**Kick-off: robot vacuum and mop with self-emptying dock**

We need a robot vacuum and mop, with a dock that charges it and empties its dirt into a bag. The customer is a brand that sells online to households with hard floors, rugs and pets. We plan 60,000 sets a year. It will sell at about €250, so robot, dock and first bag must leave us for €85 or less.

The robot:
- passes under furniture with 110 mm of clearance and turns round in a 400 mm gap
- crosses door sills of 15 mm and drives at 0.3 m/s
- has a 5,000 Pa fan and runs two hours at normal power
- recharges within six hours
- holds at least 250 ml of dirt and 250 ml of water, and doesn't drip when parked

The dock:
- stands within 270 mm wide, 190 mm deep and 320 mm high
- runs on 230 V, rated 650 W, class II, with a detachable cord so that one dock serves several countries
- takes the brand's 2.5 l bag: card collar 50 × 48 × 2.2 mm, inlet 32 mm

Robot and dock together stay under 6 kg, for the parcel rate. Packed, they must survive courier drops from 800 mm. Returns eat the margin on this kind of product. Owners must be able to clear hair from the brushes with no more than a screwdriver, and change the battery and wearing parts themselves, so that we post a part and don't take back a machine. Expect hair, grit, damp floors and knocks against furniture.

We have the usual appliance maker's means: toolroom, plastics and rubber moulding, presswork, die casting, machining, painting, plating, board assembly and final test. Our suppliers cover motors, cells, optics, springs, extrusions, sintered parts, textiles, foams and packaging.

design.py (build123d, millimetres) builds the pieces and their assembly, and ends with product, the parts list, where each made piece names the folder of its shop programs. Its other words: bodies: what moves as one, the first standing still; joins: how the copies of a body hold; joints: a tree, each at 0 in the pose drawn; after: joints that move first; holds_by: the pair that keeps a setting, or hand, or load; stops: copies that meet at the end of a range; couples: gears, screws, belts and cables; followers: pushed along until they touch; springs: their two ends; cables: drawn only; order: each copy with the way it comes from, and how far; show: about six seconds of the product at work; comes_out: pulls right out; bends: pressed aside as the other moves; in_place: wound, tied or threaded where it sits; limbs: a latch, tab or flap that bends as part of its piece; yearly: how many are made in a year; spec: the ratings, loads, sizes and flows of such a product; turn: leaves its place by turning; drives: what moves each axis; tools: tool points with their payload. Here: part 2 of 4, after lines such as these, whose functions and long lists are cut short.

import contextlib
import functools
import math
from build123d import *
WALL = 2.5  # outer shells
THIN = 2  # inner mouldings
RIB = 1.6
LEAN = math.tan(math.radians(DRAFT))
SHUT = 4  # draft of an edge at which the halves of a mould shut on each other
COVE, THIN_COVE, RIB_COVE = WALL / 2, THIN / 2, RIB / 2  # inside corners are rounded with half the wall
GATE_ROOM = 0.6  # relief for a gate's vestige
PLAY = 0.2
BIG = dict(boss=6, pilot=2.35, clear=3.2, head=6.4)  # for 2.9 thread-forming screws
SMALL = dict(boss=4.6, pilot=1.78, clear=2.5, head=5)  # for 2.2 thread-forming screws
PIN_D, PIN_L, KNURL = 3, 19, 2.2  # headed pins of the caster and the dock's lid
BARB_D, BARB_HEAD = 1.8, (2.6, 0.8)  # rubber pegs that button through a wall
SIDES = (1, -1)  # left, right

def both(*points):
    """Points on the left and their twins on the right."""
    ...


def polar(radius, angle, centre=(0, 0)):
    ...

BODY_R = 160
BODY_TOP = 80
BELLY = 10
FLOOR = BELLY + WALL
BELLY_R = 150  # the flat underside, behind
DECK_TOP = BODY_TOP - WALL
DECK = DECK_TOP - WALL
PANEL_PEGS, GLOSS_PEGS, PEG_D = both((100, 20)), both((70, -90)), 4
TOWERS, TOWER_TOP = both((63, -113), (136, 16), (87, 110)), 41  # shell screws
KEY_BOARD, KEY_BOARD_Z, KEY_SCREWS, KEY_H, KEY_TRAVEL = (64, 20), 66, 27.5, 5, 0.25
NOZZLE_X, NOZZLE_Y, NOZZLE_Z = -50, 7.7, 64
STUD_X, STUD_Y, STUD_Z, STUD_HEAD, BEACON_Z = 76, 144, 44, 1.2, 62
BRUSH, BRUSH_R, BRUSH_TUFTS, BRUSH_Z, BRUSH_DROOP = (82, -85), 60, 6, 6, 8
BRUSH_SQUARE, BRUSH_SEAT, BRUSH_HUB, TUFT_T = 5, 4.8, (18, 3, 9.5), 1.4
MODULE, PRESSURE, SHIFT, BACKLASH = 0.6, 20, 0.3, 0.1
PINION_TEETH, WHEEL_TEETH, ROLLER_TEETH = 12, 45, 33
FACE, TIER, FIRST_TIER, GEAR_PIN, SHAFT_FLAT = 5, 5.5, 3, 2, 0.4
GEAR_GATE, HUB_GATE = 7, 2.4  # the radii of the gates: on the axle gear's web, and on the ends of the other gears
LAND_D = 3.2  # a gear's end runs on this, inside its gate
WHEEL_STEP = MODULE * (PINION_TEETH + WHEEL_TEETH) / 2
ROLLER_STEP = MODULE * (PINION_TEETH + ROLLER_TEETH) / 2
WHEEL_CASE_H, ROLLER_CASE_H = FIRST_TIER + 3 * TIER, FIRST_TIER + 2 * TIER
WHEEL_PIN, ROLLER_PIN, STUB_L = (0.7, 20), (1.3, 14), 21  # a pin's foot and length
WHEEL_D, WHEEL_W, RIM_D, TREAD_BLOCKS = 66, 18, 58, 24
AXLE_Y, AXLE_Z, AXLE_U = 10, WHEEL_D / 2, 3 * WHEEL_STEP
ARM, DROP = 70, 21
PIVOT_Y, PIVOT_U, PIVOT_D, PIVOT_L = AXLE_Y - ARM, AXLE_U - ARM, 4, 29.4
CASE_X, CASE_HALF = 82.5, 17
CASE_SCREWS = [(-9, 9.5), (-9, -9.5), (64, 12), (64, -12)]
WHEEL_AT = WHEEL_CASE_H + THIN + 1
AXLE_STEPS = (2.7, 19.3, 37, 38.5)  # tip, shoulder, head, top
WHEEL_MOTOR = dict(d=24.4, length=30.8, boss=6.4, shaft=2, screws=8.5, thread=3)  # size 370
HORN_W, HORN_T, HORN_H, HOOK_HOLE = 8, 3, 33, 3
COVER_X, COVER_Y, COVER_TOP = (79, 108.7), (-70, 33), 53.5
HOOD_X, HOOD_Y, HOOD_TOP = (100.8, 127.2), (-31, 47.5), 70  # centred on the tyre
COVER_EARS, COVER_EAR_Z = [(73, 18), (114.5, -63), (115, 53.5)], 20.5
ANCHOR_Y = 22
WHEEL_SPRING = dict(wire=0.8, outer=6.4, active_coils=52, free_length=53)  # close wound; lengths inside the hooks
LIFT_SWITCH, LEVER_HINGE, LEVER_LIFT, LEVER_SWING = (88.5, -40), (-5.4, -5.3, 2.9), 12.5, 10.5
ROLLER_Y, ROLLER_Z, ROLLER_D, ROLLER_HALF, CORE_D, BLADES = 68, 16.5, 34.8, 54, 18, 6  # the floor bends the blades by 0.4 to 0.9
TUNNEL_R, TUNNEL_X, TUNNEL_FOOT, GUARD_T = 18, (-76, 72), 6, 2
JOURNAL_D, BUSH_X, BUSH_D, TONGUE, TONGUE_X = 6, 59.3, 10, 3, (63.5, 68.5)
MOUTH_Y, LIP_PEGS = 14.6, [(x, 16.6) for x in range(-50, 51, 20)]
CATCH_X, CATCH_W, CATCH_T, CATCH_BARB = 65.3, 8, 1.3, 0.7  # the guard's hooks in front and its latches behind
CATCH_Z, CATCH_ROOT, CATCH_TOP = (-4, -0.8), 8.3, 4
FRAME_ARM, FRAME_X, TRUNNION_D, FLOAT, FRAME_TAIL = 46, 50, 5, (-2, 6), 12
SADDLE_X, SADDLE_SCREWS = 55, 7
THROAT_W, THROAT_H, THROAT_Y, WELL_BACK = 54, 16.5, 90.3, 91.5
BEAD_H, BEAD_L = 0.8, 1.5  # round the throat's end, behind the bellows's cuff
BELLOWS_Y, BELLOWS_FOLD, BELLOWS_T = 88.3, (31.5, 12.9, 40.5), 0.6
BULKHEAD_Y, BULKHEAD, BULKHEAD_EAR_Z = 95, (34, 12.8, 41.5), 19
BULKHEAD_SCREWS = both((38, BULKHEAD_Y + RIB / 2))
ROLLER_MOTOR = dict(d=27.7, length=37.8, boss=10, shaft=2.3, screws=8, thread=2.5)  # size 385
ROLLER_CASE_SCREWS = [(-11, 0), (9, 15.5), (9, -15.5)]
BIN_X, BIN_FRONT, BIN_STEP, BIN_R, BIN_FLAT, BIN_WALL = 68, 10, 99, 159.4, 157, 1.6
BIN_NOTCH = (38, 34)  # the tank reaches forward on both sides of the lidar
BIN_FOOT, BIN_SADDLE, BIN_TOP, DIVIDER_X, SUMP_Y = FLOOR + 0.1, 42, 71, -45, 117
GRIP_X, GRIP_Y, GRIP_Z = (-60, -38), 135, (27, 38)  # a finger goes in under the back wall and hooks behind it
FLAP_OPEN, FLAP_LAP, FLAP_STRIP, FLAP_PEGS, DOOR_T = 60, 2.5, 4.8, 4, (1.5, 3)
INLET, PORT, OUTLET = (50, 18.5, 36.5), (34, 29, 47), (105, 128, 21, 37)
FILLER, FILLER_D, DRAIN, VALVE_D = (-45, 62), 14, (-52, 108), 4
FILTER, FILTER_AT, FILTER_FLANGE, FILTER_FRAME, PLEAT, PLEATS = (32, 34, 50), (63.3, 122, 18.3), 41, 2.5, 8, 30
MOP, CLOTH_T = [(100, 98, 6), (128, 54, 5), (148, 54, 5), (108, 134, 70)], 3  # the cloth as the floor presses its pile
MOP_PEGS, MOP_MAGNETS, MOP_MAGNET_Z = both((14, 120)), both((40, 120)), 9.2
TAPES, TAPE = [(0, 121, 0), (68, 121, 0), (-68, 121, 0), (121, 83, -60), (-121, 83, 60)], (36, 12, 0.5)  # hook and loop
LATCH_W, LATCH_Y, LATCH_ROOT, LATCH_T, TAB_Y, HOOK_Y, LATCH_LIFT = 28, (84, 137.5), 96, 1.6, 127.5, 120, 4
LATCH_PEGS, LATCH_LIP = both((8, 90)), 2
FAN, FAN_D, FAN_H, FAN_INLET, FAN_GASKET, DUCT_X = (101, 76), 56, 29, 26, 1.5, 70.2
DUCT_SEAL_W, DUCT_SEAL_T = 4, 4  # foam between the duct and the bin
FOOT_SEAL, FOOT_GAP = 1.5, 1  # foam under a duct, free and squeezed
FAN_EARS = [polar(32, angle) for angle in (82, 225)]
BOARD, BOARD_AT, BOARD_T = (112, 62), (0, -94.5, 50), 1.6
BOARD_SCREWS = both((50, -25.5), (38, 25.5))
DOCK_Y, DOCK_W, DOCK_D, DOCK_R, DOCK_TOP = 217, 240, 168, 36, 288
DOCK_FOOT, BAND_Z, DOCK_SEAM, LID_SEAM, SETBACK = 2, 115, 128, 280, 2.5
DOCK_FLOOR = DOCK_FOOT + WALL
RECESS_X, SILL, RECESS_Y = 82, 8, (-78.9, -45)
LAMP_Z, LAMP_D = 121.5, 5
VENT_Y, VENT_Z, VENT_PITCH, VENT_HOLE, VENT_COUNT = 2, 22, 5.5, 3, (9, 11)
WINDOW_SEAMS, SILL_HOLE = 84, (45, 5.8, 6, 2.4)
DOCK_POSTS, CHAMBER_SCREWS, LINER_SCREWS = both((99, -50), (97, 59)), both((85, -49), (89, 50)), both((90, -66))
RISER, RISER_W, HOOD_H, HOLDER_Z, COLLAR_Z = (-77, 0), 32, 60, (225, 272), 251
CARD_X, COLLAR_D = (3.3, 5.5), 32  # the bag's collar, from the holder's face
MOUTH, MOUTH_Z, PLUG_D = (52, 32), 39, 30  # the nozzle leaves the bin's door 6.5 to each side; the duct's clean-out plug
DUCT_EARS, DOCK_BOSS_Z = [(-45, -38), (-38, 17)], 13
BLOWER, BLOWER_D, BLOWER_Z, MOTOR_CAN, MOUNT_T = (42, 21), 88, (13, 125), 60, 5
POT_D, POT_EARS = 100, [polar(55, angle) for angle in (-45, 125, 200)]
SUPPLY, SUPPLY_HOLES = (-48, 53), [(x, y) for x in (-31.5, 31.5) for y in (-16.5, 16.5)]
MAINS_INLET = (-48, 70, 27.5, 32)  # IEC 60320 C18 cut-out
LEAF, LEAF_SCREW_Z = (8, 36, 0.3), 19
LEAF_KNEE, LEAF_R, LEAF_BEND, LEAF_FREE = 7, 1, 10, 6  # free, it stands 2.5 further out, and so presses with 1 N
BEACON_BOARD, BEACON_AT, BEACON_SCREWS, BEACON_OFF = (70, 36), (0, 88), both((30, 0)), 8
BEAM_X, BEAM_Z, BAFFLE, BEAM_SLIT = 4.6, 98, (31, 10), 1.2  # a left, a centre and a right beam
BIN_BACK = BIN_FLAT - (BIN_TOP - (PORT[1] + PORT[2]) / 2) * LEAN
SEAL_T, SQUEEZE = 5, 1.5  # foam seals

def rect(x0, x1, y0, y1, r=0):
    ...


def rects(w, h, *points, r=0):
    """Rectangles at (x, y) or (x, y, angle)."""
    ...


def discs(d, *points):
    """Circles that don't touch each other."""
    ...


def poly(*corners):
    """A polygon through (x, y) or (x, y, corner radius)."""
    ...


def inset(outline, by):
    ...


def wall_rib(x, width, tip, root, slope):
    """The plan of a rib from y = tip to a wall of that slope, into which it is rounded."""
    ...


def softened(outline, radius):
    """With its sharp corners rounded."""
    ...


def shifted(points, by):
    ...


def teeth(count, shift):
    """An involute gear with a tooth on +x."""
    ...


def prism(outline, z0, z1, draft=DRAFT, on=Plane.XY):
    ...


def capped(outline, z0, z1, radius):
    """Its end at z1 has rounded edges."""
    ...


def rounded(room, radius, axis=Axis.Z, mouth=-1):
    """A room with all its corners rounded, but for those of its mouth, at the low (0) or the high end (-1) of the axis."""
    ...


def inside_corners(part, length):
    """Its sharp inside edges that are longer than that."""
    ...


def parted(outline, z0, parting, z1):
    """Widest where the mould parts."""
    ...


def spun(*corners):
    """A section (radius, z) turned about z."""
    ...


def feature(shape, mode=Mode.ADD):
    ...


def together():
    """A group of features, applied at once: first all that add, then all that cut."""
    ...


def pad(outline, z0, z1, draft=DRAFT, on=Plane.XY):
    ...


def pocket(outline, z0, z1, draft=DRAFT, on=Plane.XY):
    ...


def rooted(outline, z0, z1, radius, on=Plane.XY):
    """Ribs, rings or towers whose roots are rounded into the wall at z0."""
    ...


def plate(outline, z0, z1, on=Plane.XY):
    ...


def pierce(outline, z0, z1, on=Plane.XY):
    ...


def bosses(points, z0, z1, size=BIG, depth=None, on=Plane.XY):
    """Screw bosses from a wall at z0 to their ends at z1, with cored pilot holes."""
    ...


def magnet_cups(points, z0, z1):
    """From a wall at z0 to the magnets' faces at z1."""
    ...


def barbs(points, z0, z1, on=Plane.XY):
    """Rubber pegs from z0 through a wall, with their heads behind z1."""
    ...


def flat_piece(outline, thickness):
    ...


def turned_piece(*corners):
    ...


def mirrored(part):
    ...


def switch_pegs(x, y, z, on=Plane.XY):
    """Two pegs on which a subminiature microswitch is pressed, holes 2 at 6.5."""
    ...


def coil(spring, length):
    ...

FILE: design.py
def pin_section(d, length):
    """A headed pin that is knurled under its head."""
    r, head = d / 2, 0.7 * d
    return [(0, -length), (r - 0.3, -length), (r - 0.01, 0.3 - length), (r - 0.01, -KNURL - 0.3), (r + 0.02, -KNURL), (r + 0.02, 0), (head, 0), (head, 0.6), (head - 0.3, 0.9), (0, 0.9)]


def make_knurled_pin():
    return turned_piece(*pin_section(PIN_D, PIN_L))


# Side brushes
def tuft_outline():
    """A fan of nylon bristles along x, from inside its arm."""
    reach = BRUSH_R - 10
    tips = [p for k in range(-3, 4) for p in ((reach, 2.3 * k - 1), (reach, 2.3 * k + 1), (22, 0.7 * k + 0.35))][:-1]
    return poly((0, -1.1), (11, -1.1), *tips, (11, 1.1), (0, 1.1))


def free_tuft():
    return flat_piece(tuft_outline(), TUFT_T)


def make_bristle_tuft():
    """As the floor bends it; free, it is straight and ends 1.7 below the wheels."""
    knee = (BRUSH_Z - TUFT_T / 2 - 0.02) / math.sin(math.radians(BRUSH_DROOP))
    under = [(0, 0), (knee, 0), polar(BRUSH_R - knee, BRUSH_DROOP, (knee, 0))]
    with BuildPart() as tuft:
        plate(poly(*under, *shifted(under[::-1], (0, TUFT_T))), -10, 10, Plane.XZ)
        add(prism(tuft_outline(), 0, 6, 0), mode=Mode.INTERSECT)
    return tuft.part


def tuft_places():
    return [Rot(0, 0, 360 * k / BRUSH_TUFTS) * Pos(10, 0, BRUSH_Z - TUFT_T / 2) * Rot(0, BRUSH_DROOP, 0) for k in range(BRUSH_TUFTS)]


def make_brush_hub():
    d, low, high = BRUSH_HUB
    with BuildPart() as hub:
        add(spun((0, low), (d / 2 - 1.5, low), (d / 2, BRUSH_Z - 1), (d / 2, BRUSH_Z + 1), (d / 2 - 3, high), (0, high)))
        arms = rects(13, 4.8, *((*polar(13.5, 360 * k / BRUSH_TUFTS), 360 * k / BRUSH_TUFTS) for k in range(BRUSH_TUFTS)), r=1)
        pad(arms, BRUSH_Z - 0.5, low + 0.2, 5)
        pad(arms, BRUSH_Z - 0.5, BRUSH_Z + 2, 5)
        pierce(rects(BRUSH_SQUARE + 0.1, BRUSH_SQUARE + 0.1), high, BRUSH_SEAT + 1.7)
        pierce(discs(SMALL["head"]), low, BRUSH_SEAT)
        pierce(discs(SMALL["clear"]), low, high)
        add([place * free_tuft() for place in tuft_places()], mode=Mode.SUBTRACT)
    return hub.part


# Gears
def pinion(shaft):
    """The flat of the motor's shaft drives it, and a post on the lid keeps it on."""
    with BuildPart() as gear:
        plate(teeth(PINION_TEETH, SHIFT) - (discs(shaft - 0.04) & rect(-shaft, shaft / 2 - SHAFT_FLAT, -shaft, shaft)), 0, FACE + 0.2)
    return gear.part


def gear_wheel(count, hub):
    """A toothed rim on a web."""
    plate(teeth(count, -SHIFT), 0, FACE)
    pierce(discs(MODULE * count - 5.5) - discs(hub), 0, FACE - THIN)


def cluster(count):
    top = FACE + TIER
    with BuildPart() as gear, together():
        gear_wheel(count, 6)
        plate(teeth(PINION_TEETH, SHIFT), FACE, top)
        pierce(discs(GEAR_PIN + 0.1), 0, top)
    return gear.part


def make_wheel_pinion():
    return pinion(WHEEL_MOTOR["shaft"])


def make_roller_pinion():
    return pinion(ROLLER_MOTOR["shaft"])


def make_wheel_cluster_gear():
    return cluster(WHEEL_TEETH)


def make_roller_cluster_gear():
    return cluster(ROLLER_TEETH)


def make_axle_gear():
    """Its long hub stands on the inner bush, which takes the push when the axle is pressed in."""
    foot, top = WALL + 4 + PLAY - FIRST_TIER - 2 * TIER, FACE + 0.3
    with BuildPart() as gear, together():
        gear_wheel(WHEEL_TEETH, 9)
        plate(discs(8), FACE, top)
        pad(discs(6.1), 0, foot)
        feature(spun((0, foot), (1.96, foot), (1.96, top - 0.9), (2.8, top), (0, top)), Mode.SUBTRACT)
    return gear.part


def make_roller_gear():
    """Its slotted hub takes the roller's tongue."""
    end = -TONGUE_X[0] - 0.5 - (TUNNEL_X[0] - ROLLER_CASE_H + FIRST_TIER + TIER)
    with BuildPart() as gear, together():
        gear_wheel(ROLLER_TEETH, 6)
        plate(discs(11), FACE, FACE + 0.3)
        pad(discs(9), FACE, end)
        pierce(discs(GEAR_PIN + 0.1), 0, end)
        pocket(rects(12, TONGUE + 0.06), end, end - 5)
    return gear.part


def motor_seat(motor):
    pierce(discs(motor["boss"] + 0.1) + discs(motor["thread"] + 0.3, (0, motor["screws"]), (0, -motor["screws"])), 0, WALL)


def seat(d, at, z0, z1):
    """A drafted hole that has this size at half its depth."""
    pocket(discs(d + abs(z1 - z0) * LEAN, at), z0, z1)


def gear_post(u, z0, z1, bottom, gated=False):
    """A post with a blind hole; a gear's pin lies shut in between two of these. Toward a gate it ends in a land."""
    shoulder = z1 - math.copysign(GATE_ROOM, z1 - z0) if gated else z1
    if (shoulder - z0) * (z1 - z0) > 0:
        pad(discs(5, (u, 0)), z0, shoulder)
    if gated:
        plate(discs(LAND_D, (u, 0)), shoulder, z1)
    pocket(discs(GEAR_PIN + 0.02 + 2 * abs(z1 - bottom) * LEAN, (u, 0)), z1, bottom)


# Wheel modules
def case_outline():
    nose, tail = PIVOT_U - 5.8, AXLE_U + CASE_HALF + 0.7
    return poly((nose, -5, 4), (-12, -CASE_HALF, 5), (tail, -CASE_HALF, 5), (tail, CASE_HALF, 5), (-12, CASE_HALF, 5), (nose, 5, 4))


@functools.cache
def make_left_gearcase():
    top = WHEEL_CASE_H
    with BuildPart() as case:
        pad(case_outline(), 0, top)
        plate(rect(PIVOT_U - HORN_W / 2, PIVOT_U + HORN_W / 2, 0, HORN_H + HORN_W / 2, 3) - discs(HOOK_HOLE, (PIVOT_U, HORN_H)), 0, HORN_T)
        corners = rects(10, 10, *((u + 2.7, v + math.copysign(2.7, v)) for u, v in CASE_SCREWS[2:]), r=2.3)
        add(capped(softened(inset(case_outline(), 1.9) - corners, 1.5), top, WALL, THIN_COVE), mode=Mode.SUBTRACT)
        pocket(discs(SMALL["pilot"], *CASE_SCREWS[2:]), top, top - 14)
        bosses(CASE_SCREWS[:2], WALL, top, SMALL)
        plate(discs(5, (WHEEL_STEP, 0), (2 * WHEEL_STEP, 0)), 0, -1)
        gear_post(WHEEL_STEP, WALL, FIRST_TIER - PLAY, WHEEL_PIN[0] - 0.1)
        gear_post(2 * WHEEL_STEP, WALL, FIRST_TIER + TIER - PLAY, WHEEL_PIN[0] - 0.1)
        pad(discs(12, (AXLE_U, 0)), WALL, WALL + 4)
        seat(7.95, (AXLE_U, 0), WALL + 4, WALL)  # sintered bush 4 x 8 x 4
        plate(discs(8, (PIVOT_U, 0)), 0, -1)
        seat(PIVOT_D + 0.15, (PIVOT_U, 0), WALL, -1)
        motor_seat(WHEEL_MOTOR)
    return case.part


def make_right_gearcase():
    with BuildPart() as case:
        add(make_left_gearcase().mirror(Plane.XZ))
    return case.part


def make_gearcase_lid():
    low, top = WHEEL_CASE_H, WHEEL_CASE_H + THIN
    with BuildPart() as lid:
        plate(case_outline() - discs(SMALL["clear"], *CASE_SCREWS), low, top)
        plate(discs(5, (WHEEL_STEP, 0), (2 * WHEEL_STEP, 0)), top, top + 0.5)
        gear_post(WHEEL_STEP, low, FIRST_TIER + 2 * TIER - 0.3, sum(WHEEL_PIN) + PLAY, gated=True)
        gear_post(2 * WHEEL_STEP, low, low - 0.3, sum(WHEEL_PIN) + PLAY, gated=True)
        pad(discs(13, (AXLE_U, 0)), top, low + 6)
        # a groove in which the axle gear's gate runs, and a pad that keeps the wall behind it
        plate(discs(2 * GEAR_GATE + 3 + 2 * THIN, (AXLE_U, 0)), top, top + GATE_ROOM)
        pierce(discs(2 * GEAR_GATE + 3, (AXLE_U, 0)) - discs(2 * GEAR_GATE - 3, (AXLE_U, 0)), low, low + GATE_ROOM)
        seat(8.96, (AXLE_U, 0), low, low + 5)  # sintered bush 5 x 9 x 5
        pierce(discs(6, (AXLE_U, 0)), low, low + 6)
        plate(discs(8, (PIVOT_U, 0)), top, top + 2.2)
        seat(PIVOT_D + 0.15, (PIVOT_U, 0), low, top + 2.2)
        pad(discs(4), low, FIRST_TIER + TIER)
    return lid.part


def axle_section():
    tip, shoulder, head, top = AXLE_STEPS
    return [(0, tip), (1.6, tip), (1.98, tip + 0.4), (1.98, shoulder), (2.48, shoulder + 0.9), (2.48, head), (4, head), (4, top - 0.4), (3.6, top), (0, top)]


def make_wheel_axle():
    return turned_piece(*axle_section())


def make_wheel_hub():
    r, web = RIM_D / 2, AXLE_STEPS[2] - WHEEL_AT
    with BuildPart() as hub:
        add(spun((2.5, 3.5), (4.6, 3.5), (4.8, web - THIN), (r - 2.3, web - THIN), (r - 2, 0), (r - 0.15, 0), (r, WHEEL_W / 2), (r - 0.15, WHEEL_W), (r - 2, WHEEL_W), (r - 2.2, web, THIN_COVE), (2.5, web), (2.45, WHEEL_W / 2)))
        pad(rects(r - 5.5, RIB, *((*polar(r / 2 + 1.2, a), a) for a in range(0, 360, 60))), web - THIN, 6)
        between = [face for face in hub.faces().filter_by(Plane.XY) if abs(face.center().Z - web + THIN) < 0.01]  # the web, between the ribs
        flanks = [face for face in hub.faces().filter_by(GeomType.PLANE) if abs(face.normal_at().Z) < 0.1]
        fillet({edge for face in between + flanks for edge in face.edges() if edge.center().Z > 6.1}, RIB_COVE)
    return hub.part


def make_tyre():
    pitch, middle = 360 / TREAD_BLOCKS, WHEEL_W / 2
    with BuildPart() as tyre:
        add(spun((RIM_D / 2 - 0.15, 0), (WHEEL_D / 2 - 0.15, 0, 1), (WHEEL_D / 2, middle), (WHEEL_D / 2 - 0.15, WHEEL_W, 1), (RIM_D / 2 - 0.15, WHEEL_W), (RIM_D / 2, middle)))
        for edge, phase in ((0, 0.25), (WHEEL_W, 0.75)):
            pocket(rects(4, 3, *((*polar(WHEEL_D / 2, pitch * (k + phase)), pitch * (k + phase)) for k in range(TREAD_BLOCKS))), edge, middle + (0.5 if edge else -0.5))
    return tyre.part


SPRING_X = CASE_X + HORN_T / 2
SPRING_Y = (PIVOT_Y + HOOK_HOLE / 2, ANCHOR_Y - HOOK_HOLE / 2)  # where its hooks bear, in the horn and in the anchor
SPRING_Z = AXLE_Z + HORN_H


def cover_body(wall):
    """Over the arm, and higher over the wheel."""
    plans = [(rect(x0 + wall, x1 - wall, y0 + wall, y1 - wall, 4 - wall), top - wall) for (x0, x1), (y0, y1), top in ((COVER_X, COVER_Y, COVER_TOP), (HOOD_X, HOOD_Y, HOOD_TOP))]
    low, hood = (capped(plan, FLOOR, top, THIN_COVE) if wall else prism(plan, COVER_EAR_Z, FLOOR) + capped(plan, COVER_EAR_Z, top, THIN) for plan, top in plans)
    body = (low + hood).solid()
    return body if wall else body.fillet(THIN_COVE, inside_corners(body, 0))


def motor_notch():
    return prism(rect(COVER_X[0] - 6, COVER_X[0] + 6, PIVOT_Y + 2.8, PIVOT_Y + 35.2), FLOOR, AXLE_Z + 14, SHUT)


def cover_pin_holes(start):
    return [prism(discs(PIVOT_D + 0.01, (PIVOT_Y, AXLE_Z)), start, COVER_X[1] + 1, 0, Plane.YZ), prism(discs(HOOK_HOLE, (ANCHOR_Y, SPRING_Z)), start, SPRING_X + 3, 0, Plane.YZ)]


@functools.cache
def make_left_wheel_cover():
    drop = math.radians(DROP)
    slot_end = PIVOT_Y + HORN_W / 2 / math.cos(drop) + (COVER_TOP - AXLE_Z) * math.tan(drop)  # the horn stops here
    with BuildPart() as cover:
        add(cover_body(0))
        plate(discs(8, *COVER_EARS) + rects(6, 8, (76.5, 18), (111, -63)) + rects(8, 7, (115, 50)), COVER_EAR_Z, COVER_EAR_Z + WALL)
        add([cover_body(THIN), motor_notch()], mode=Mode.SUBTRACT)
        pierce(discs(BIG["clear"], *COVER_EARS), COVER_EAR_Z, COVER_EAR_Z + WALL)
        pierce(rect(CASE_X - 0.6, CASE_X + HORN_T + 0.6, PIVOT_Y - HORN_W / 2 - 1, slot_end), COVER_TOP - THIN - THIN_COVE, COVER_TOP)
        plate(rects(3, 10, (CASE_X + WHEEL_CASE_H - 1, AXLE_Y)), COVER_TOP - THIN, AXLE_Z + CASE_HALF)  # the raised arm stops against this
        pad(rects(HORN_T, HORN_W + 0.22, (SPRING_X, ANCHOR_Y)), COVER_TOP, SPRING_Z + 4)
        switch_pegs(*LIFT_SWITCH, COVER_TOP)
        add(cover_pin_holes(COVER_X[0] - 1), mode=Mode.SUBTRACT)
    return cover.part


def make_right_wheel_cover():
    return mirrored(make_left_wheel_cover())


def make_arm_pivot():
    return turned_piece(*pin_section(PIVOT_D, PIVOT_L))


def make_wheel_spring():
    return coil(WHEEL_SPRING, SPRING_Y[1] - SPRING_Y[0])


# Roller unit. The frame's origin is on the roller's axis.
ROLLER_CASE = Plane((TUNNEL_X[0] - ROLLER_CASE_H, 0, 2 * ROLLER_STEP), x_dir=(0, 0, -1), z_dir=(1, 0, 0)).location


def tunnel(r, x0, x1):
    """A vault on the roller's axis with drafted sides and ends."""
    foot, lean = TUNNEL_FOOT - ROLLER_Z, (ROLLER_Z - TUNNEL_FOOT) * LEAN
    if r > TUNNEL_R:
        section = (discs(2 * r) & rect(-r, r, 0, r)) + poly((-r, 0), (-r + lean, foot), (r - lean, foot), (r, 0))
        ends = prism(rect(x0, x1, -30, 30), 0, 30) + prism(rect(x0, x1, -30, 30), 0, foot)
    else:
        section = (discs(2 * r) & rect(-r, r, 0, r)) + poly((-r, 0), (-r - lean, foot), (r + lean, foot), (r, 0))
        ends = prism(rect(x0, x1, -30, 30), foot, 30)
    return prism(section, x0, x1, 0, Plane.YZ) & ends


def vault(x0, x1):
    """A room in the tunnel, rounded into the walls at its ends."""
    room = tunnel(TUNNEL_R, x0, x1).solid()
    ends = room.faces().sort_by(Axis.X)
    return room.fillet(THIN_COVE, ends[0].edges() + ends[-1].edges() - room.faces().sort_by(Axis.Z)[0].edges())


def throat_bore(end):
    return prism(rect(-THROAT_W / 2 + THIN, THROAT_W / 2 - THIN, THIN, THROAT_H - THIN, 2), -end, -6, on=Plane.XZ)


def frame_holes(start):
    """In the end wall: for the roller gear's hub and the gearcase's screws, and a blind one for the gear pin."""
    through = discs(9.6) + discs(SMALL["clear"], *((v, 2 * ROLLER_STEP - u) for u, v in ROLLER_CASE_SCREWS))
    bottom = TUNNEL_X[0] - ROLLER_CASE_H + sum(ROLLER_PIN) + PLAY
    return [*prism(through, start, TUNNEL_X[0] + 3.2, 0, Plane.YZ).solids(), prism(discs(GEAR_PIN + 0.04, (0, ROLLER_STEP)), start, bottom, 0, Plane.YZ)]

def catch_windows(reach):
    """In the vault's front and back wall, for the barbs of the guard."""
    windows = rects(CATCH_W + 0.6, CATCH_Z[1] - CATCH_Z[0] + 0.3, *both((CATCH_X, sum(CATCH_Z) / 2 + 0.1)))
    return [prism(windows, way * (TUNNEL_R - 1), way * (TUNNEL_R + THIN + reach), 0, Plane.XZ) for way in SIDES]


def make_roller_frame():
    foot, outer, (left, right) = TUNNEL_FOOT - ROLLER_Z, TUNNEL_R + THIN, TUNNEL_X
    top, throat = 2 * ROLLER_STEP + 14.5, THROAT_Y + BEAD_L - ROLLER_Y
    with BuildPart() as frame:
        add(tunnel(outer, left + 1, right))
        # end wall, which is the gearcase's lid
        wall = prism(poly((-outer + 0.2, foot), (outer - 0.2, foot), (outer + 0.3, 0), (outer - 0.5, 21), (11, top, 4), (-11, top, 4), (-outer + 0.5, 21), (-outer - 0.3, 0)), left, left + 4, 0, Plane.YZ)
        add(wall & prism(poly((left, foot), (left + 2.7, foot), (left + 2.85, 0), (left + 2.35, top), (left, top)), -30, 30, 0, Plane.XZ))
        # throat, with the bead that keeps the bellows on
        pad(rect(-THROAT_W / 2, THROAT_W / 2, 4, throat), 0, THROAT_H)
        feature(parted(rect(-THROAT_W / 2 - BEAD_H, THROAT_W / 2 + BEAD_H, throat - BEAD_L, throat), -BEAD_H, 0, THROAT_H + BEAD_H))
        # arms and trunnions
        pad(rects(3, FRAME_ARM + FRAME_TAIL - TUNNEL_R, *both((FRAME_X, -(FRAME_ARM + FRAME_TAIL + TUNNEL_R) / 2))), 0, 9)
        for side in SIDES:
            plate(discs(TRUNNION_D, (-FRAME_ARM, 0)), side * (FRAME_X - 1.5), side * (SADDLE_X + 2.5), Plane.YZ)
        add([vault(-BUSH_X + 1.3, BUSH_X - 1.3), vault(left + WALL, -BUSH_X - 1.3), vault(BUSH_X + 1.3, right - THIN), throat_bore(throat + 1)], mode=Mode.SUBTRACT)
        for side in SIDES:  # seats for sintered bushes 6 x 10 x 6
            pierce(discs(BUSH_D) + poly((-BUSH_D / 2, 0), (-BUSH_D / 2 - 0.3, foot), (BUSH_D / 2 + 0.3, foot), (BUSH_D / 2, 0)), side * (BUSH_X - 3), side * (BUSH_X + 3), Plane.YZ)
        pierce(rects(CATCH_W + 0.6, 6, *both((CATCH_X, outer))), foot, foot + 3)  # a finger reaches the latches here
        plate(discs(LAND_D, (0, ROLLER_STEP)), left, left - 0.3, Plane.YZ)
        add([*frame_holes(left - 1), *catch_windows(1)], mode=Mode.SUBTRACT)
        pad(discs(4, (0, 2 * ROLLER_STEP)), left, left - TIER, on=Plane.YZ)
    return frame.part


def make_roller_gearcase():
    top, end = ROLLER_CASE_H, 2 * ROLLER_STEP + 13.2
    outline = poly((-14.3, -10, 4), (9, -19.4, 5), (20, -13.2, 5), (end, -13.2, 12), (end, 13.2, 12), (20, 13.2, 5), (9, 19.4, 5), (-14.3, 10, 4))
    with BuildPart() as case:
        pad(outline, top, 0)
        add(capped(inset(outline, 1.8), top, WALL, THIN_COVE), mode=Mode.SUBTRACT)
        bosses(ROLLER_CASE_SCREWS, WALL, top, SMALL)
        gear_post(ROLLER_STEP, WALL, FIRST_TIER - PLAY, ROLLER_PIN[0] - 0.1)
        gear_post(2 * ROLLER_STEP, WALL, FIRST_TIER + TIER - PLAY, WALL, gated=True)
        pierce(discs(GEAR_PIN + 0.01, (2 * ROLLER_STEP, 0)), 0, WALL)
        motor_seat(ROLLER_MOTOR)
    return case.part


def make_roller_gear_stub():
    return turned_piece(*pin_section(GEAR_PIN, STUB_L))


def make_guard_lip():
    """It wipes the floor behind the roller, so that what the blades fling goes up the throat."""
    top = TUNNEL_FOOT - ROLLER_Z - GUARD_T
    with BuildPart() as lip:
        plate(rect(-BUSH_X + 3, BUSH_X - 3, MOUTH_Y, MOUTH_Y + 4.4), top - 1, top)
        pad(rect(-BUSH_X + 3, BUSH_X - 3, MOUTH_Y + 0.4, MOUTH_Y + 1.7), top - 1, -ROLLER_Z, 3)
        barbs(LIP_PEGS, top, top + GUARD_T)
    return lip.part


CATCH_FACE = TUNNEL_R - 0.25
CATCH_TIP = TUNNEL_R + 0.05 + CATCH_BARB


def catches(profile):
    """A profile (y, z) at both ends of the guard, with leaning sides."""
    sides = prism(rects(CATCH_W + 0.6, 60, *both((CATCH_X, 0))), TUNNEL_FOOT - ROLLER_Z - GUARD_T, 10, SHUT)
    return [prism(profile, -80, 80, 0, Plane.YZ) & side for side in sides.solids()]


def catch_face(z):
    return CATCH_FACE - (z + ROLLER_Z - TUNNEL_FOOT) * LEAN


def barbed_face(way):
    """The outer face of a hook or a latch, from the guard upward."""
    low, high = CATCH_Z
    return [(way * y, z) for y, z in ((CATCH_FACE, TUNNEL_FOOT - ROLLER_Z), (catch_face(low), low), (CATCH_TIP, low), (CATCH_TIP, low + 0.5), (catch_face(high), high))]


def latch_gap():
    """Between the two legs of a latch."""
    foot, top = TUNNEL_FOOT - ROLLER_Z - GUARD_T, CATCH_TOP - CATCH_T
    lean = (top - foot) * LEAN
    return poly((CATCH_ROOT + CATCH_T, foot), (CATCH_FACE - CATCH_T, foot), (CATCH_FACE - CATCH_T - lean, top, 2), (CATCH_ROOT + CATCH_T + lean, top, 2))


def make_roller_guard():
    """It hooks in at the front. Behind, two U-shaped latches are pushed forward to let it swing out; a sill only pushes them home."""
    top, outer = TUNNEL_FOOT - ROLLER_Z, TUNNEL_R + THIN - 0.1
    foot, lean = top - GUARD_T, (CATCH_TOP - top) * LEAN
    latch = poly((CATCH_ROOT, top), (CATCH_ROOT, foot), (CATCH_FACE, foot), *barbed_face(1), (CATCH_FACE - lean, CATCH_TOP, 3.3), (CATCH_ROOT + lean, CATCH_TOP, 3.3))
    hook = poly(*barbed_face(-1), (CATCH_T - CATCH_FACE - 0.1, CATCH_Z[1]), (CATCH_T - CATCH_FACE, top))
    with BuildPart() as guard:
        plate(rect(TUNNEL_X[0] + 0.1, TUNNEL_X[1], -outer, outer), foot, top)
        chamfer(guard.edges().group_by(Axis.Z)[0].filter_by(Axis.X), 0.9)
        pierce(rect(-BUSH_X + 3, BUSH_X - 3, -MOUTH_Y, MOUTH_Y, 2) + discs(BARB_D + 0.1, *LIP_PEGS), foot, top)
        pad(rects(2.6, BUSH_D - 3, *both((BUSH_X, 0))), top, -2)
        pierce(discs(BUSH_D), -70, 70, Plane.YZ)
        pad(rects(1.3, BUSH_D, *both((BUSH_X + 3.7, 0))), top, -JOURNAL_D / 2 - 0.4)  # shoulders behind the bushes
        pierce(rects(CATCH_W + 1.8, 20, *both((CATCH_X, CATCH_ROOT + CATCH_T + 10), (CATCH_X, -CATCH_FACE - 10))), foot, top)
        add(catches(latch - latch_gap()) + catches(hook))
    return guard.part


def make_roller_core():
    r, taper = CORE_D / 2, ROLLER_HALF * LEAN
    with BuildPart() as core:
        add(spun((0, -1), (r - THIN - taper, -1), (r - THIN, -ROLLER_HALF), (r - taper, -ROLLER_HALF), (r, 0), (r - taper, ROLLER_HALF), (r - THIN, ROLLER_HALF), (r - THIN - taper, 1), (0, 1)))
        for way in SIDES:  # two keys in each bore
            pad(rects(3.1, 2.5, (0, r - 2.2), (0, 2.2 - r)), way, way * ROLLER_HALF)
    return core.part


def make_roller_blades():
    r, taper = CORE_D / 2, ROLLER_HALF * LEAN
    with BuildPart() as sleeve:
        add(spun((r - taper, -ROLLER_HALF), (r + 1.5 - taper, -ROLLER_HALF), (r + 1.5, 0), (r + 1.5 - taper, ROLLER_HALF), (r - taper, ROLLER_HALF), (r, 0)))
        blades = rects(ROLLER_D / 2 - r - 0.3, 2.2, *((*polar((ROLLER_D / 2 + r + 0.1) / 2, a), a) for a in range(0, 360, 360 // BLADES)))
        for way in SIDES:
            pad(blades, 0, way * ROLLER_HALF, 0.55)
    return sleeve.part


def make_roller_end():
    """Plug, flange, journal and tongue; its origin is on the core's end."""
    journal, tip = (x - ROLLER_HALF for x in TONGUE_X)
    plug, r = CORE_D / 2 - THIN, JOURNAL_D / 2 - 0.04
    with BuildPart() as end:
        add(spun((plug - 2, -5), (plug - 0.4, -5), (plug - 0.03, -4.5), (plug + 0.02, 0), (12, 0), (12, THIN), (r, THIN), (r, journal), (0, journal), (0, journal - 2), (1.1, journal - 2), (1.3, 0), (plug - 2.2, 0)))
        pad(rects(2 * r - 0.7, TONGUE, r=0.5), journal, tip)
        pocket(rects(3, 2.35, *both((plug + 0.4, 0))), -5, 0)  # grooves for the core's keys
    return end.part


def make_pivot_plate():
    return flat_piece(rects(6.6, 2 * SADDLE_SCREWS + 7, r=2) - discs(SMALL["clear"], (0, SADDLE_SCREWS), (0, -SADDLE_SCREWS)), 1)


def inlet_outline(grow=0):
    w, low, high = INLET
    return rect(-w / 2 - grow, w / 2 + grow, low - grow, high + grow, 2 + grow)


def make_throat_bellows():
    """One fold between the floating throat and the bulkhead. Its front cuff is stretched over the throat's bead, and its rear one is buttoned through the bulkhead.
    Heights on Plane.XZ run toward the front."""
    (x, low, high), t, on = BELLOWS_FOLD, BELLOWS_T, Plane.XZ
    cuff = rect(0.2 - THROAT_W / 2, THROAT_W / 2 - 0.2, ROLLER_Z + 0.15, ROLLER_Z + THROAT_H - 0.15, 0.5)
    with BuildPart() as bellows:
        plate(rect(-x, x, low, high, 6), -BELLOWS_Y, -BULKHEAD_Y, on)
        pierce(rect(t - x, x - t, low + t, high - t, 6 - t), -BELLOWS_Y - t, t - BULKHEAD_Y, on)
        plate(inset(cuff, -t - 0.2), -BELLOWS_Y, -THROAT_Y, on)
        plate(inlet_outline(t + 0.2), -BULKHEAD_Y, -BULKHEAD_Y - RIB, on)
        plate(inlet_outline(t + 0.9), t - BULKHEAD_Y - RIB, -BULKHEAD_Y - RIB, on)
        pierce(cuff, -BELLOWS_Y, -THROAT_Y, on)
        pierce(inlet_outline(), t - BULKHEAD_Y, -BULKHEAD_Y - RIB, on)
    return bellows.part


def bulkhead_holes(top):
    return prism(discs(SMALL["clear"], *BULKHEAD_SCREWS), BULKHEAD_EAR_Z - 1, top, 0)


def make_bulkhead():
    """It stands on the chassis, holds the bellows's rear cuff and carries the seal that the bin butts on."""
    (x, low, high), (screw, y), on = BULKHEAD, BULKHEAD_SCREWS[0], Plane.XZ
    with BuildPart() as wall:
        plate(rect(-x, x, low, high, 2) - inlet_outline(BELLOWS_T + 0.2), -BULKHEAD_Y, -BULKHEAD_Y - RIB, on)
        plate(rects(11, THIN, *both((screw - 2, BULKHEAD_EAR_Z + THIN / 2))), -BULKHEAD_Y, -BULKHEAD_Y - RIB, on)
        plate(rects(7, THIN, *both((screw, BULKHEAD_EAR_Z + THIN / 2))), 2.6 - y, -2.6 - y, on)
        pierce(inlet_outline(BELLOWS_T + 1), BELLOWS_T - BULKHEAD_Y - RIB, -BULKHEAD_Y - RIB, on)
        add(bulkhead_holes(high), mode=Mode.SUBTRACT)
    return wall.part


def make_throat_seal():
    """When the latch is lifted, it pushes the bin out from under the hook."""
    return flat_piece(inlet_outline(4.5) - inlet_outline(), 4)


# Bin and tank
def bin_outline(front, wall=0):
    x, y = BIN_NOTCH
    return (rect(-BIN_X + wall, BIN_X - wall, front + wall, BIN_FLAT - wall, 3.2 - wall) & discs(2 * (BIN_R - wall))) - rect(-x - wall, x + wall, 0, y + wall, 3 + wall)


def bin_well(outline, wall):
    """As deep as the bin goes, following the chassis's bevel."""
    bevel = spun((0, BIN_FOOT + wall), (BELLY_R + 3 - wall / 2, BIN_FOOT + wall), (BODY_R + 3 - wall / 2, 21 + wall), (BODY_R + 3, BIN_TOP), (0, BIN_TOP))
    return prism(outline, BIN_TOP, BIN_FOOT + wall) & bevel


def bin_body(wall):
    """The deep part, and the shallow part over the roller."""
    return bin_well(bin_outline(BIN_STEP, wall), wall) + prism(bin_outline(BIN_FRONT, wall), BIN_TOP, BIN_SADDLE + wall)


def flap_pegs(window):
    """Over a window, as (x, z)."""
    w, _, high = window
    return [(w * (k / (FLAP_PEGS - 1) - 0.5) * 0.9, high + FLAP_STRIP / 2) for k in range(FLAP_PEGS)]


def bin_windows(reach):
    """Dirt inlet and emptying port with the holes for their flaps, air outlet, and the air valve's hole, each from inside the wall outward."""
    inlet = prism(inlet_outline() + discs(BARB_D + 0.1, *flap_pegs(INLET)), -BIN_STEP - 3.5, -BIN_STEP + reach, 0, Plane.XZ)
    sunk = prism(discs(BARB_HEAD[0] + 0.2, *flap_pegs(INLET)), BIN_WALL - BARB_HEAD[1] - INLET_FACE.origin.Y + 0.05, -BIN_STEP + reach, 0, Plane.XZ)
    return [Compound(inlet.solids()) + sunk.solids(),
            prism(rect(-PORT[0] / 2, PORT[0] / 2, *PORT[1:], 3) + discs(BARB_D + 0.1, *flap_pegs(PORT)), -BIN_FLAT + 4, -BIN_FLAT - reach, 0, Plane.XZ),
            prism(rect(*OUTLET, 2), BIN_X - 4, BIN_X + reach, 0, Plane.YZ),
            prism(discs(VALVE_D, (NOZZLE_X, NOZZLE_Z)), -BIN_FRONT - 3, -BIN_FRONT + reach, 0, Plane.XZ)]


def dirt_outline(grow):
    """All of the deep part but the tank's sump."""
    return rect(DIVIDER_X - grow, 100, BIN_STEP + BIN_WALL - grow, 200) + rect(-100, 100, SUMP_Y - grow, 200)


def bin_mouth():
    return softened(bin_outline(BIN_STEP, BIN_WALL) & dirt_outline(0), BIN_WALL)


def grip(wall):
    return rect(GRIP_X[0] - wall, GRIP_X[1] + wall, GRIP_Y - wall, 170, 3 + wall)


def make_bin():
    (lip, roof), (x, y, z), (length, width, _) = GRIP_Z, FILTER_AT, FILTER
    with BuildPart() as tub:
        add(bin_body(0))
        step = Pos(BIN_STEP + (BIN_TOP - BIN_SADDLE) * LEAN + 0.05, BIN_SADDLE + 0.05)
        plate(step * poly((0, 0, RIB_COVE), (0, -2), (0.5, -2), (0.5, 0.5), (-2, 0.5), (-2, 0)), 3.5 - BIN_X, BIN_X - 3.5, Plane.YZ)  # rounds the step under the tank
        add(rounded(bin_well(bin_mouth(), BIN_WALL) - capped(grip(BIN_WALL), BIN_FOOT, roof + BIN_WALL, RIB_COVE + BIN_WALL), RIB_COVE), mode=Mode.SUBTRACT)
        add(rounded(bin_body(BIN_WALL) - prism(dirt_outline(RIB + 0.65), BIN_FOOT, BIN_TOP), RIB_COVE), mode=Mode.SUBTRACT)
        behind_lip = spun((0, BIN_FOOT), (200, BIN_FOOT), (200, lip), (BIN_R - BIN_WALL - 0.5, lip), (BIN_R - BIN_WALL - 0.62, roof + 0.1, THIN_COVE), (0, roof + 0.1))
        add(capped(grip(0), BIN_FOOT, roof, RIB_COVE) & behind_lip, mode=Mode.SUBTRACT)
        add(bin_windows(1), mode=Mode.SUBTRACT)
        guide = x - FILTER_FRAME - 1.2  # the filter's flange slides down behind two ribs and stands on two
        wall = BIN_WALL + (BIN_TOP - BIN_FOOT) * LEAN - 0.1
        back = math.sqrt((BIN_R - wall) ** 2 - guide**2)
        for rib in (wall_rib(guide, 2.2, y - width / 2 - 0.3, BIN_STEP + wall, 0), wall_rib(guide, 2.2, y + width / 2 + 0.3, back, -guide / back)):
            add((prism(rib, BIN_FOOT + 1, BIN_TOP - 6) & bin_body(1)).solids())
        rooted(rects(length - 5, RIB, *((x - length / 2 + 3, y + aside) for aside in (-8, 8))), BIN_FOOT + BIN_WALL, z - 0.1, RIB_COVE)
        pierce(discs(VALVE_D, DRAIN), BIN_FOOT, BIN_FOOT + BIN_WALL)  # the pump's air drives the water out through a valve here
        pad(discs(PEG_D, *MOP_PEGS), BIN_FOOT, BIN_FOOT - 5)
        magnet_cups(MOP_MAGNETS, BIN_FOOT, MOP_MAGNET_Z)
    return tub.part


def make_tank_cover():
    tongue = bin_outline(BIN_FRONT, BIN_WALL + 0.1) - dirt_outline(RIB + 0.15)  # locates it for welding
    with BuildPart() as cover:
        plate(bin_outline(BIN_FRONT) - dirt_outline(0.7) - discs(FILLER_D, FILLER), BIN_TOP, BIN_TOP + THIN)
        plate(softened(tongue, RIB_COVE) - inset(tongue, 1.2), BIN_TOP, BIN_TOP - 1.5)
        middle = (BIN_STEP + BIN_NOTCH[1] + 2) / 2
        plate(rects(RIB, BIN_STEP - BIN_NOTCH[1] - 3, *both((20, middle), (60, middle))), BIN_TOP, BIN_TOP - 1.5)
    return cover.part


def make_bin_lid_seal():
    """A band on the lid's lip, with a fin that grips the bin's wall."""
    low, inner = BIN_TOP - 2.4, inset(bin_mouth(), 1.1)
    with BuildPart() as seal:
        plate(inset(bin_mouth(), -0.25) - inner, low, low + 0.7)
        plate(inset(bin_mouth(), 0.3) - inner, low, BIN_TOP)
    return seal.part


def make_bin_lid():
    rim = BIN_WALL + 1 + RIB
    inside = rect(rim - BIN_X, BIN_X - rim, 0, BIN_FLAT - rim) & discs(2 * (BIN_R - rim)) & dirt_outline(-1 - RIB)
    nose = FILTER_AT[0] - FILTER[0] + FILTER[2] * LEAN
    with BuildPart() as lid:
        plate(bin_outline(BIN_STEP) & dirt_outline(0.6), BIN_TOP, BIN_TOP + THIN)
        plate(rects(28, 8, (0, BIN_FLAT - 1.7), r=2), BIN_TOP, BIN_TOP + THIN)  # a thumb lifts it here
        plate(inset(bin_mouth(), 1) - inside, BIN_TOP, BIN_TOP - 2.5)
        plate(rects(LATCH_W + 6, 9, (0, HOOK_Y), r=1), BIN_TOP, BIN_TOP - 1)
        pad(rects(2.8, 12, (nose - 1.05, FILTER_AT[1])), BIN_TOP, BIN_TOP - 5, 8)  # it wedges the filter's top against its seal
        pierce(rects(LATCH_W + 2, 4.4, (0, HOOK_Y)), BIN_TOP + THIN, BIN_TOP + 0.7)
    return lid.part


def rubber_plug(d):
    r = d / 2
    return turned_piece((0, 0), (r - 1.6, 0), (r - 1.7, -4), (r - 0.2, -4), (r + 0.3, -2.4), (r + 0.3, 0), (r + 3, 0), (r + 3, 1.2), (0, 1.2))


def make_filler_plug():
    return rubber_plug(FILLER_D)


# Each flap is buttoned through the wall along its top edge, hangs shut over its window, and is drawn open toward +y by the suction behind it.
INLET_FACE = Plane((0, BIN_STEP + BIN_WALL + (BIN_TOP - INLET[2]) * LEAN, INLET[2]), x_dir=(1, 0, 0), z_dir=(0, 1, LEAN))
PORT_FACE = Plane((0, BIN_FLAT - (BIN_TOP - PORT[2]) * LEAN, PORT[2]), x_dir=(1, 0, 0), z_dir=(0, 1, -LEAN))


def flap(window, face, thickness, grip):
    """Its y runs down from the window's top edge."""
    w, low, high = window
    plate(rect(-w / 2 - FLAP_LAP, w / 2 + FLAP_LAP, -FLAP_STRIP, high - low + FLAP_LAP, 2), 0, thickness, face)
    barbs([(x, high - z) for x, z in flap_pegs(window)], 0, -grip, face)


def make_inlet_flap():
    with BuildPart() as piece:
        flap(INLET, INLET_FACE, 1, BIN_WALL - BARB_HEAD[1])
    return piece.part


def make_port_flap():
    """A thick door, which the robot's own fan bends by 0.3, on a thin hinge that presses the bead at its foot onto the bin."""
    (w, low, high), (thin, thick) = PORT, DOOR_T
    with BuildPart() as piece:
        flap(PORT, PORT_FACE, thin, BIN_WALL)
        plate(rect(-w / 2 - FLAP_LAP, w / 2 + FLAP_LAP, 1.5, high - low + FLAP_LAP, 2), thin, thick, PORT_FACE)
        plate(rects(w + 2, 1.2, (0, high - low + FLAP_LAP / 2), r=0.5), 0, -0.4, PORT_FACE)
    return piece.part


def make_air_nozzle():
    """A grommet with a cup toward +z, which seals on the tank round its air valve, and a barb for the pump's tube."""
    return turned_piece((0.8, -9.5), (1.6, -9.5), (1.9, -5.5), (4.8, -4.2), (4.8, -2.6), (3.3, -2.6), (3.3, 0), (4.8, 0), (4.6, 3.1), (3.9, 3.1), (3.6, 0.9), (0.8, 0.9))


def mop_outline():
    """A crescent behind the wheels and the roller."""
    return poly(*MOP, *((-x, y, r) for x, y, r in MOP[::-1]))


def make_mop_plate():
    top, rim, outline = CLOTH_T + THIN, BELLY - 0.3, mop_outline()  # the rim bears on the chassis when the cloth is pressed up
    with BuildPart() as mop:
        pad(outline, CLOTH_T, rim)
        add(capped(inset(outline, 1.8), rim, top, THIN_COVE), mode=Mode.SUBTRACT)
        pad(discs(8, *MOP_PEGS), top, BIN_FOOT - 0.4)
        pocket(discs(PEG_D + 0.3, *MOP_PEGS), BIN_FOOT, top)
        magnet_cups(MOP_MAGNETS, top, MOP_MAGNET_Z)
        plate(rects(186, 9, (0, DRAIN[1]), r=3) - rects(183, 6, (0, DRAIN[1]), r=1.5), top, top + 2.5)  # a gutter spreads the water
        pierce(rects(TAPE[0] + 0.6, TAPE[1] + 0.6, *TAPES, r=0.3), CLOTH_T, CLOTH_T + 2 * TAPE[2])
        pierce(discs(1.2, *((x, DRAIN[1]) for x in range(-88, 89, 22))), CLOTH_T, top)
    return mop.part


def make_mop_cloth():
    return flat_piece(mop_outline(), CLOTH_T)


def make_filter_seal():
    w, h = FILTER_FLANGE, FILTER[2]
    return flat_piece(rects(w, h, r=1) - rects(w - 7, h - 6, r=1), 3.5)


def under_latch_lip():
    """Pressed down, the tab stands on the deck with its lip; lifted, its beam meets the top panel."""
    return prism(rect(-LATCH_W, LATCH_W, LATCH_Y[1] - LATCH_LIP, LATCH_Y[1] + 2), DECK - LATCH_T, DECK_TOP + 0.1)


def make_bin_latch():
    low, half = DECK - LATCH_T, LATCH_W / 2
    with BuildPart() as latch:
        plate(rect(-half, half, *LATCH_Y, 2.5), low, DECK)
        pad(rect(-half, half, TAB_Y, LATCH_Y[1], 2.5), DECK, BODY_TOP)
        pocket(rect(-half + RIB, half - RIB, TAB_Y + RIB, LATCH_Y[1] - LATCH_LIP - RIB, 1), low, BODY_TOP - RIB)
        add(under_latch_lip(), mode=Mode.SUBTRACT)
        pierce(rects(LATCH_W - 6, 3.2, (0, TAB_Y + 3.4), r=1.5), BODY_TOP - RIB, BODY_TOP)  # it is lifted here
        plate(discs(PEG_D - 0.1, *LATCH_PEGS), DECK, DECK_TOP - 0.1)
        plate(poly((HOOK_Y - 2, low), (HOOK_Y - 1.9, low - 1.4), (HOOK_Y - 1, low - 1.4), (HOOK_Y + 2, low)), -half + 3, half - 3, Plane.YZ)
    return latch.part


# Fan duct
def duct_window(reach):
    return prism(rect(*OUTLET, 2), DUCT_X + 3.5, DUCT_X - reach, 0, Plane.YZ)


def fan_duct_outline(corner=2.5):
    return poly((DUCT_X, 97, corner), (80, 92, 3), (80, 55, 20), (122, 55, 20), (122, 94, 16), (100, 98, 3), (97.5, 112, 5), (DUCT_X, 132.6, corner))


def foot_seal(outline):
    return flat_piece(inset(outline, -0.6) - inset(outline, 2.2), FOOT_SEAL)


def make_fan_duct_foot_seal():
    return foot_seal(fan_duct_outline())


def make_fan_duct():
    outline = fan_duct_outline()
    with BuildPart() as duct:
        pad(outline, TOWER_TOP, FLOOR + FOOT_GAP)
        pad(rect(DUCT_X, DUCT_X + THIN, OUTLET[1] - THIN, OUTLET[1] + DUCT_SEAL_W + 0.5), TOWER_TOP, OUTLET[2] - DUCT_SEAL_W)  # a flange that backs the seal behind the window
        plate(fan_foot(), TOWER_TOP - THIN, TOWER_TOP)
        add(capped(inset(fan_duct_outline(3.6), THIN + 0.1), FLOOR, TOWER_TOP - THIN, THIN_COVE), mode=Mode.SUBTRACT)
        pierce(discs(FAN_INLET, FAN) + discs(BIG["clear"], *shifted(FAN_EARS, FAN), TOWERS[2]), TOWER_TOP - THIN, TOWER_TOP)
        add(duct_window(1), mode=Mode.SUBTRACT)
    return duct.part


def fan_foot(at=FAN):
    arms = [(at[0] + x * 0.75, at[1] + y * 0.75, math.degrees(math.atan2(y, x))) for x, y in FAN_EARS]
    return discs(FAN_INLET + 12, at) + rects(26, 10, *arms, r=4)


def make_fan_gasket():
    return flat_piece(fan_foot((0, 0)) - discs(FAN_INLET) - discs(BIG["clear"], *FAN_EARS), FAN_GASKET)


def make_duct_seal():
    w, h = OUTLET[1] - OUTLET[0], OUTLET[3] - OUTLET[2]
    return flat_piece(rects(w + 2 * DUCT_SEAL_W, h + 2 * DUCT_SEAL_W, r=3) - rects(w, h, r=2), DUCT_SEAL_T)


# Boards, bare
def make_main_board():
    return flat_piece(rects(*BOARD, r=3) - discs(BIG["clear"], *BOARD_SCREWS), BOARD_T)


def make_key_board():
    return flat_piece(rects(*KEY_BOARD, r=2) - discs(2.7, *both((KEY_SCREWS, 0))), BOARD_T)


def make_beacon_board():
    return flat_piece(rects(*BEACON_BOARD, r=2) - discs(BIG["clear"], *BEACON_SCREWS), BOARD_T)


# Dock
def dock_outline(z, wall=0, back=0):
    """The dock's plan at a height, that far inside its skin; back sets the front further in."""
    less = wall + (DOCK_TOP - z) * LEAN
    return rect(-DOCK_W / 2 + less, DOCK_W / 2 - less, -DOCK_D / 2 + less + back, DOCK_D / 2 - less, DOCK_R - less)


def dock_body(z0, z1, wall=0, back=0):
    return prism(dock_outline(z1, wall, back), z1, z0)


def dock_front(z):
    return -DOCK_D / 2 + (DOCK_TOP - z) * LEAN


def dock_room():
    return dock_body(BAND_Z + WALL, DOCK_SEAM, WALL) + capped(dock_outline(BAND_Z + WALL, WALL, SETBACK), BAND_Z + WALL, DOCK_FLOOR, COVE)


def base_openings(reach):
    """Recess, lamp, mains inlet and the blind hole in the sill, each from inside the wall outward."""
    x, z, w, h = MAINS_INLET
    inside = -RECESS_Y[0] - 2
    return [prism(rect(-RECESS_X, RECESS_X, SILL, BAND_Z), inside - 3, inside + reach, 0, Plane.XZ), prism(discs(LAMP_D, (0, LAMP_Z)), inside, inside + reach, 0, Plane.XZ),
            prism(rects(w, h, (x, z), r=1), -inside, -inside - reach, 0, Plane.XZ), prism(rects(*SILL_HOLE[2:], SILL_HOLE[:2], r=1.1), inside + 0.6, inside + reach, 0, Plane.XZ)]


def make_dock_base():
    columns, rows = VENT_COUNT
    with BuildPart() as base:
        add([dock_body(BAND_Z, DOCK_SEAM), dock_body(DOCK_FOOT, BAND_Z, 0, SETBACK)])
        fillet(base.edges().group_by(Axis.Z)[0], 2)
        add([dock_room(), *base_openings(10)], mode=Mode.SUBTRACT)
        with together():
            # posts for the upper shell, cored from below
            for x, y in DOCK_POSTS:
                feature(Pos(x, y) * spun((0, DOCK_FLOOR - 1), (12, DOCK_FLOOR - 1), (12, DOCK_FLOOR), (10, DOCK_FLOOR, COVE), (3.6, DOCK_SEAM), (0, DOCK_SEAM)))
                feature(Pos(x, y) * spun((0, DOCK_FOOT), (8, DOCK_FOOT), (2.3, DOCK_SEAM - 15), (0, DOCK_SEAM - 15)), Mode.SUBTRACT)
            pocket(discs(BIG["pilot"], *DOCK_POSTS), DOCK_SEAM, DOCK_SEAM - 12)
            # seats for the blower, the supply, the duct and the liner
            rooted(discs(MOTOR_CAN + 2 * MOUNT_T + 4, BLOWER), DOCK_FLOOR, DOCK_BOSS_Z + 2, THIN_COVE)
            feature(capped(discs(MOTOR_CAN + 2 * MOUNT_T + 0.2, BLOWER), DOCK_BOSS_Z + 2, DOCK_FLOOR, THIN_COVE), Mode.SUBTRACT)
            bosses(shifted(POT_EARS, BLOWER) + shifted(SUPPLY_HOLES, SUPPLY) + DUCT_EARS + LINER_SCREWS, DOCK_FLOOR, DOCK_BOSS_Z, depth=9.5)
            pierce(discs(PLUG_D, RISER), DOCK_FOOT, DOCK_FLOOR)
            vent = discs(VENT_HOLE, *((VENT_Y + i * VENT_PITCH, VENT_Z + k * VENT_PITCH) for i in range(columns) for k in range(rows)))
            for side in SIDES:
                pierce(vent, side * (DOCK_W / 2 - 8), side * DOCK_W / 2, Plane.YZ)
    return base.part


def liner_holes(top):
    return prism(discs(BIG["clear"], *LINER_SCREWS), DOCK_BOSS_Z - 1, top, 0)


NOZZLE_END = BIN_BACK + SEAL_T - SQUEEZE - DOCK_Y
LEAF_Y = STUD_Y + STUD_HEAD - 0.3 + (STUD_Z + 2.6 - LEAF_SCREW_Z - LEAF_KNEE) * math.tan(math.radians(LEAF_BEND)) - DOCK_Y
DUCT_FRONT = RECESS_Y[1] + THIN + 2.6
LINER_PARTING = -RECESS_Y[0] - 3 - WALL

def make_dock_liner():
    """The recess, with the nozzle and the posts of the contacts. Heights on Plane.XZ run toward the front."""
    mouth, back, on = LINER_PARTING + WALL, -RECESS_Y[1], Plane.XZ
    outline = rect(-RECESS_X - THIN, RECESS_X + THIN, SILL - THIN, BAND_Z + THIN, 3)
    bore = rects(*MOUTH, (0, MOUTH_Z), r=4)
    with BuildPart() as liner:
        pad(outline, LINER_PARTING, back - THIN, on=on)
        pad(outline, LINER_PARTING, mouth, on=on)
        add(rounded(prism(rect(-RECESS_X, RECESS_X, SILL, BAND_Z), mouth, back, on=on), THIN_COVE, Axis.Y, 0), mode=Mode.SUBTRACT)
        rooted(inset(bore, -3), back, -NOZZLE_END, THIN_COVE, on)
        pocket(bore, -NOZZLE_END, back - THIN, on=on)
        # each leaf lies between two keys, in front of a stop and under a roof
        edge, tip = LEAF[0] / 2 + 0.1, LEAF_SCREW_Z + LEAF[1] - 5
        pad(rects(2.2, 10, *both((STUD_X, tip - 3))), back, 1.3 - LEAF_Y, on=on)
        pad(rects(12, 2.2, *both((STUD_X + 1, tip + 2))), back, 4.3 - LEAF_Y, on=on)
        fillet(inside_corners(liner.part, 0), RIB_COVE)
        pad(rects(1.8, 4, *both((STUD_X - edge - 0.9, LEAF_SCREW_Z + 5))) + rects(2.8, 4, *both((STUD_X + edge + 1.4, LEAF_SCREW_Z + 5))), back, 1 - LEAF_Y, on=on)
        bosses(both((STUD_X, LEAF_SCREW_Z)), back, -LEAF_Y - LEAF[2], on=on)
        pad(rects(13, WALL + 0.15, *both((RECESS_X + 6.5, DOCK_BOSS_Z + WALL / 2))), LINER_PARTING, LINER_PARTING - 12.5, on=on)
        socket = rects(BAFFLE[0] + PLAY, BAFFLE[1] + PLAY, (0, BEAM_Z)) + rects(BAFFLE[0] + 4, 4, (0, BEAM_Z))  # open at its ends for the baffle's gate
        plate(rects(BAFFLE[0] + 3, BAFFLE[1] + 3, (0, BEAM_Z)) - socket, back - THIN, back - THIN - WALL, on)
        bosses(shifted(BEACON_SCREWS, BEACON_AT), back - THIN, back - THIN - BEACON_OFF, depth=9, on=on)
        pierce(discs(3, *both((STUD_X - 7, LEAF_SCREW_Z))), back, back - THIN, on)  # contact leads
        plate(rect(-RECESS_X + 8, RECESS_X - 8, 68, 104, 2), back, back + 0.6, on)  # beacon window
        add(liner_holes(DOCK_BOSS_Z + 4), mode=Mode.SUBTRACT)
    return liner.part


def make_nozzle_seal():
    w, h = MOUTH
    return flat_piece(rects(w + 12, h + 12, r=8) - rects(w, h, r=4), SEAL_T)


def make_beacon_baffle():
    """Opaque, with a cell for each beam. The side beams end at the centre line, and the centre beam is 10 degrees wide."""
    (w, h), wall, middle = BAFFLE, 1.2, 3.8
    with BuildPart() as baffle:
        pad(rects(w, h), 0, BEACON_OFF - 0.05)
        pocket(rects(w - 2 * wall, h - 2 * wall) - rects(wall, h, *both(((middle + wall) / 2, 0))), BEACON_OFF, wall)
        pierce(rects(BEAM_SLIT, h - 3) + rects(9, h - 3, *both((BEAM_X + 4.3, 0))), 0, wall)
    return baffle.part


def leaf_outline():
    w, length, _ = LEAF
    return rect(-w / 2, w / 2, -5, length - 5, 2) - discs(BIG["clear"])


LEAF_ARC = math.radians(LEAF_BEND) * (LEAF_R + LEAF[2] / 2)


def make_contact_leaf():
    w, length, t = LEAF
    start = LEAF_KNEE - LEAF_ARC / 2
    knee = Axis((0, start, t + LEAF_R), (1, 0, 0))
    with BuildPart() as leaf:
        plate(leaf_outline() & rect(-w, w, -length, start), 0, t)
        add(Solid.revolve((Plane.XZ.offset(-start) * rect(-w / 2, w / 2, 0, t)).face(), LEAF_BEND, knee))
        add(prism(Pos(0, -LEAF_ARC) * (leaf_outline() & rect(-w, w, start + LEAF_ARC, length)), 0, t, 0).rotate(knee, LEAF_BEND))
    return leaf.part


def dust_window(reach):
    return prism(rects(MOUTH[0] - 1, MOUTH[1] - 1, (0, MOUTH_Z), r=3.5), -DUCT_FRONT - 3, -RECESS_Y[1] + reach, 0, Plane.XZ)


def dust_duct_outline(corner=3):
    (x, y), half = RISER, RISER_W / 2
    return poly((31, DUCT_FRONT, corner), (31, DUCT_FRONT + 7, corner), (x + half + 6, y + half + 4, 6), (x - half - 4, y + half + 4, 8), (x - half - 4, y - half - 4, 8), (-55, y - half - 4, 4), (-31, DUCT_FRONT, 4))


def make_dust_duct_foot_seal():
    return foot_seal(dust_duct_outline())


def make_liner_seal():
    w, h = MOUTH
    return flat_piece(rects(w + 9, h + 8, r=6) - rects(w, h, r=4), 4)


def make_riser_seal():
    return flat_piece(rects(RISER_W + 16, RISER_W + 16, r=12) - rects(RISER_W - 1, RISER_W - 1, r=6), 11)


def make_collar_seal():
    return flat_piece(discs(COLLAR_D + 11) - discs(COLLAR_D + 1), SEAL_T)


def make_duct_plug():
    """Pulled out from below, it opens the hood and a straight way up the riser."""
    return rubber_plug(PLUG_D)
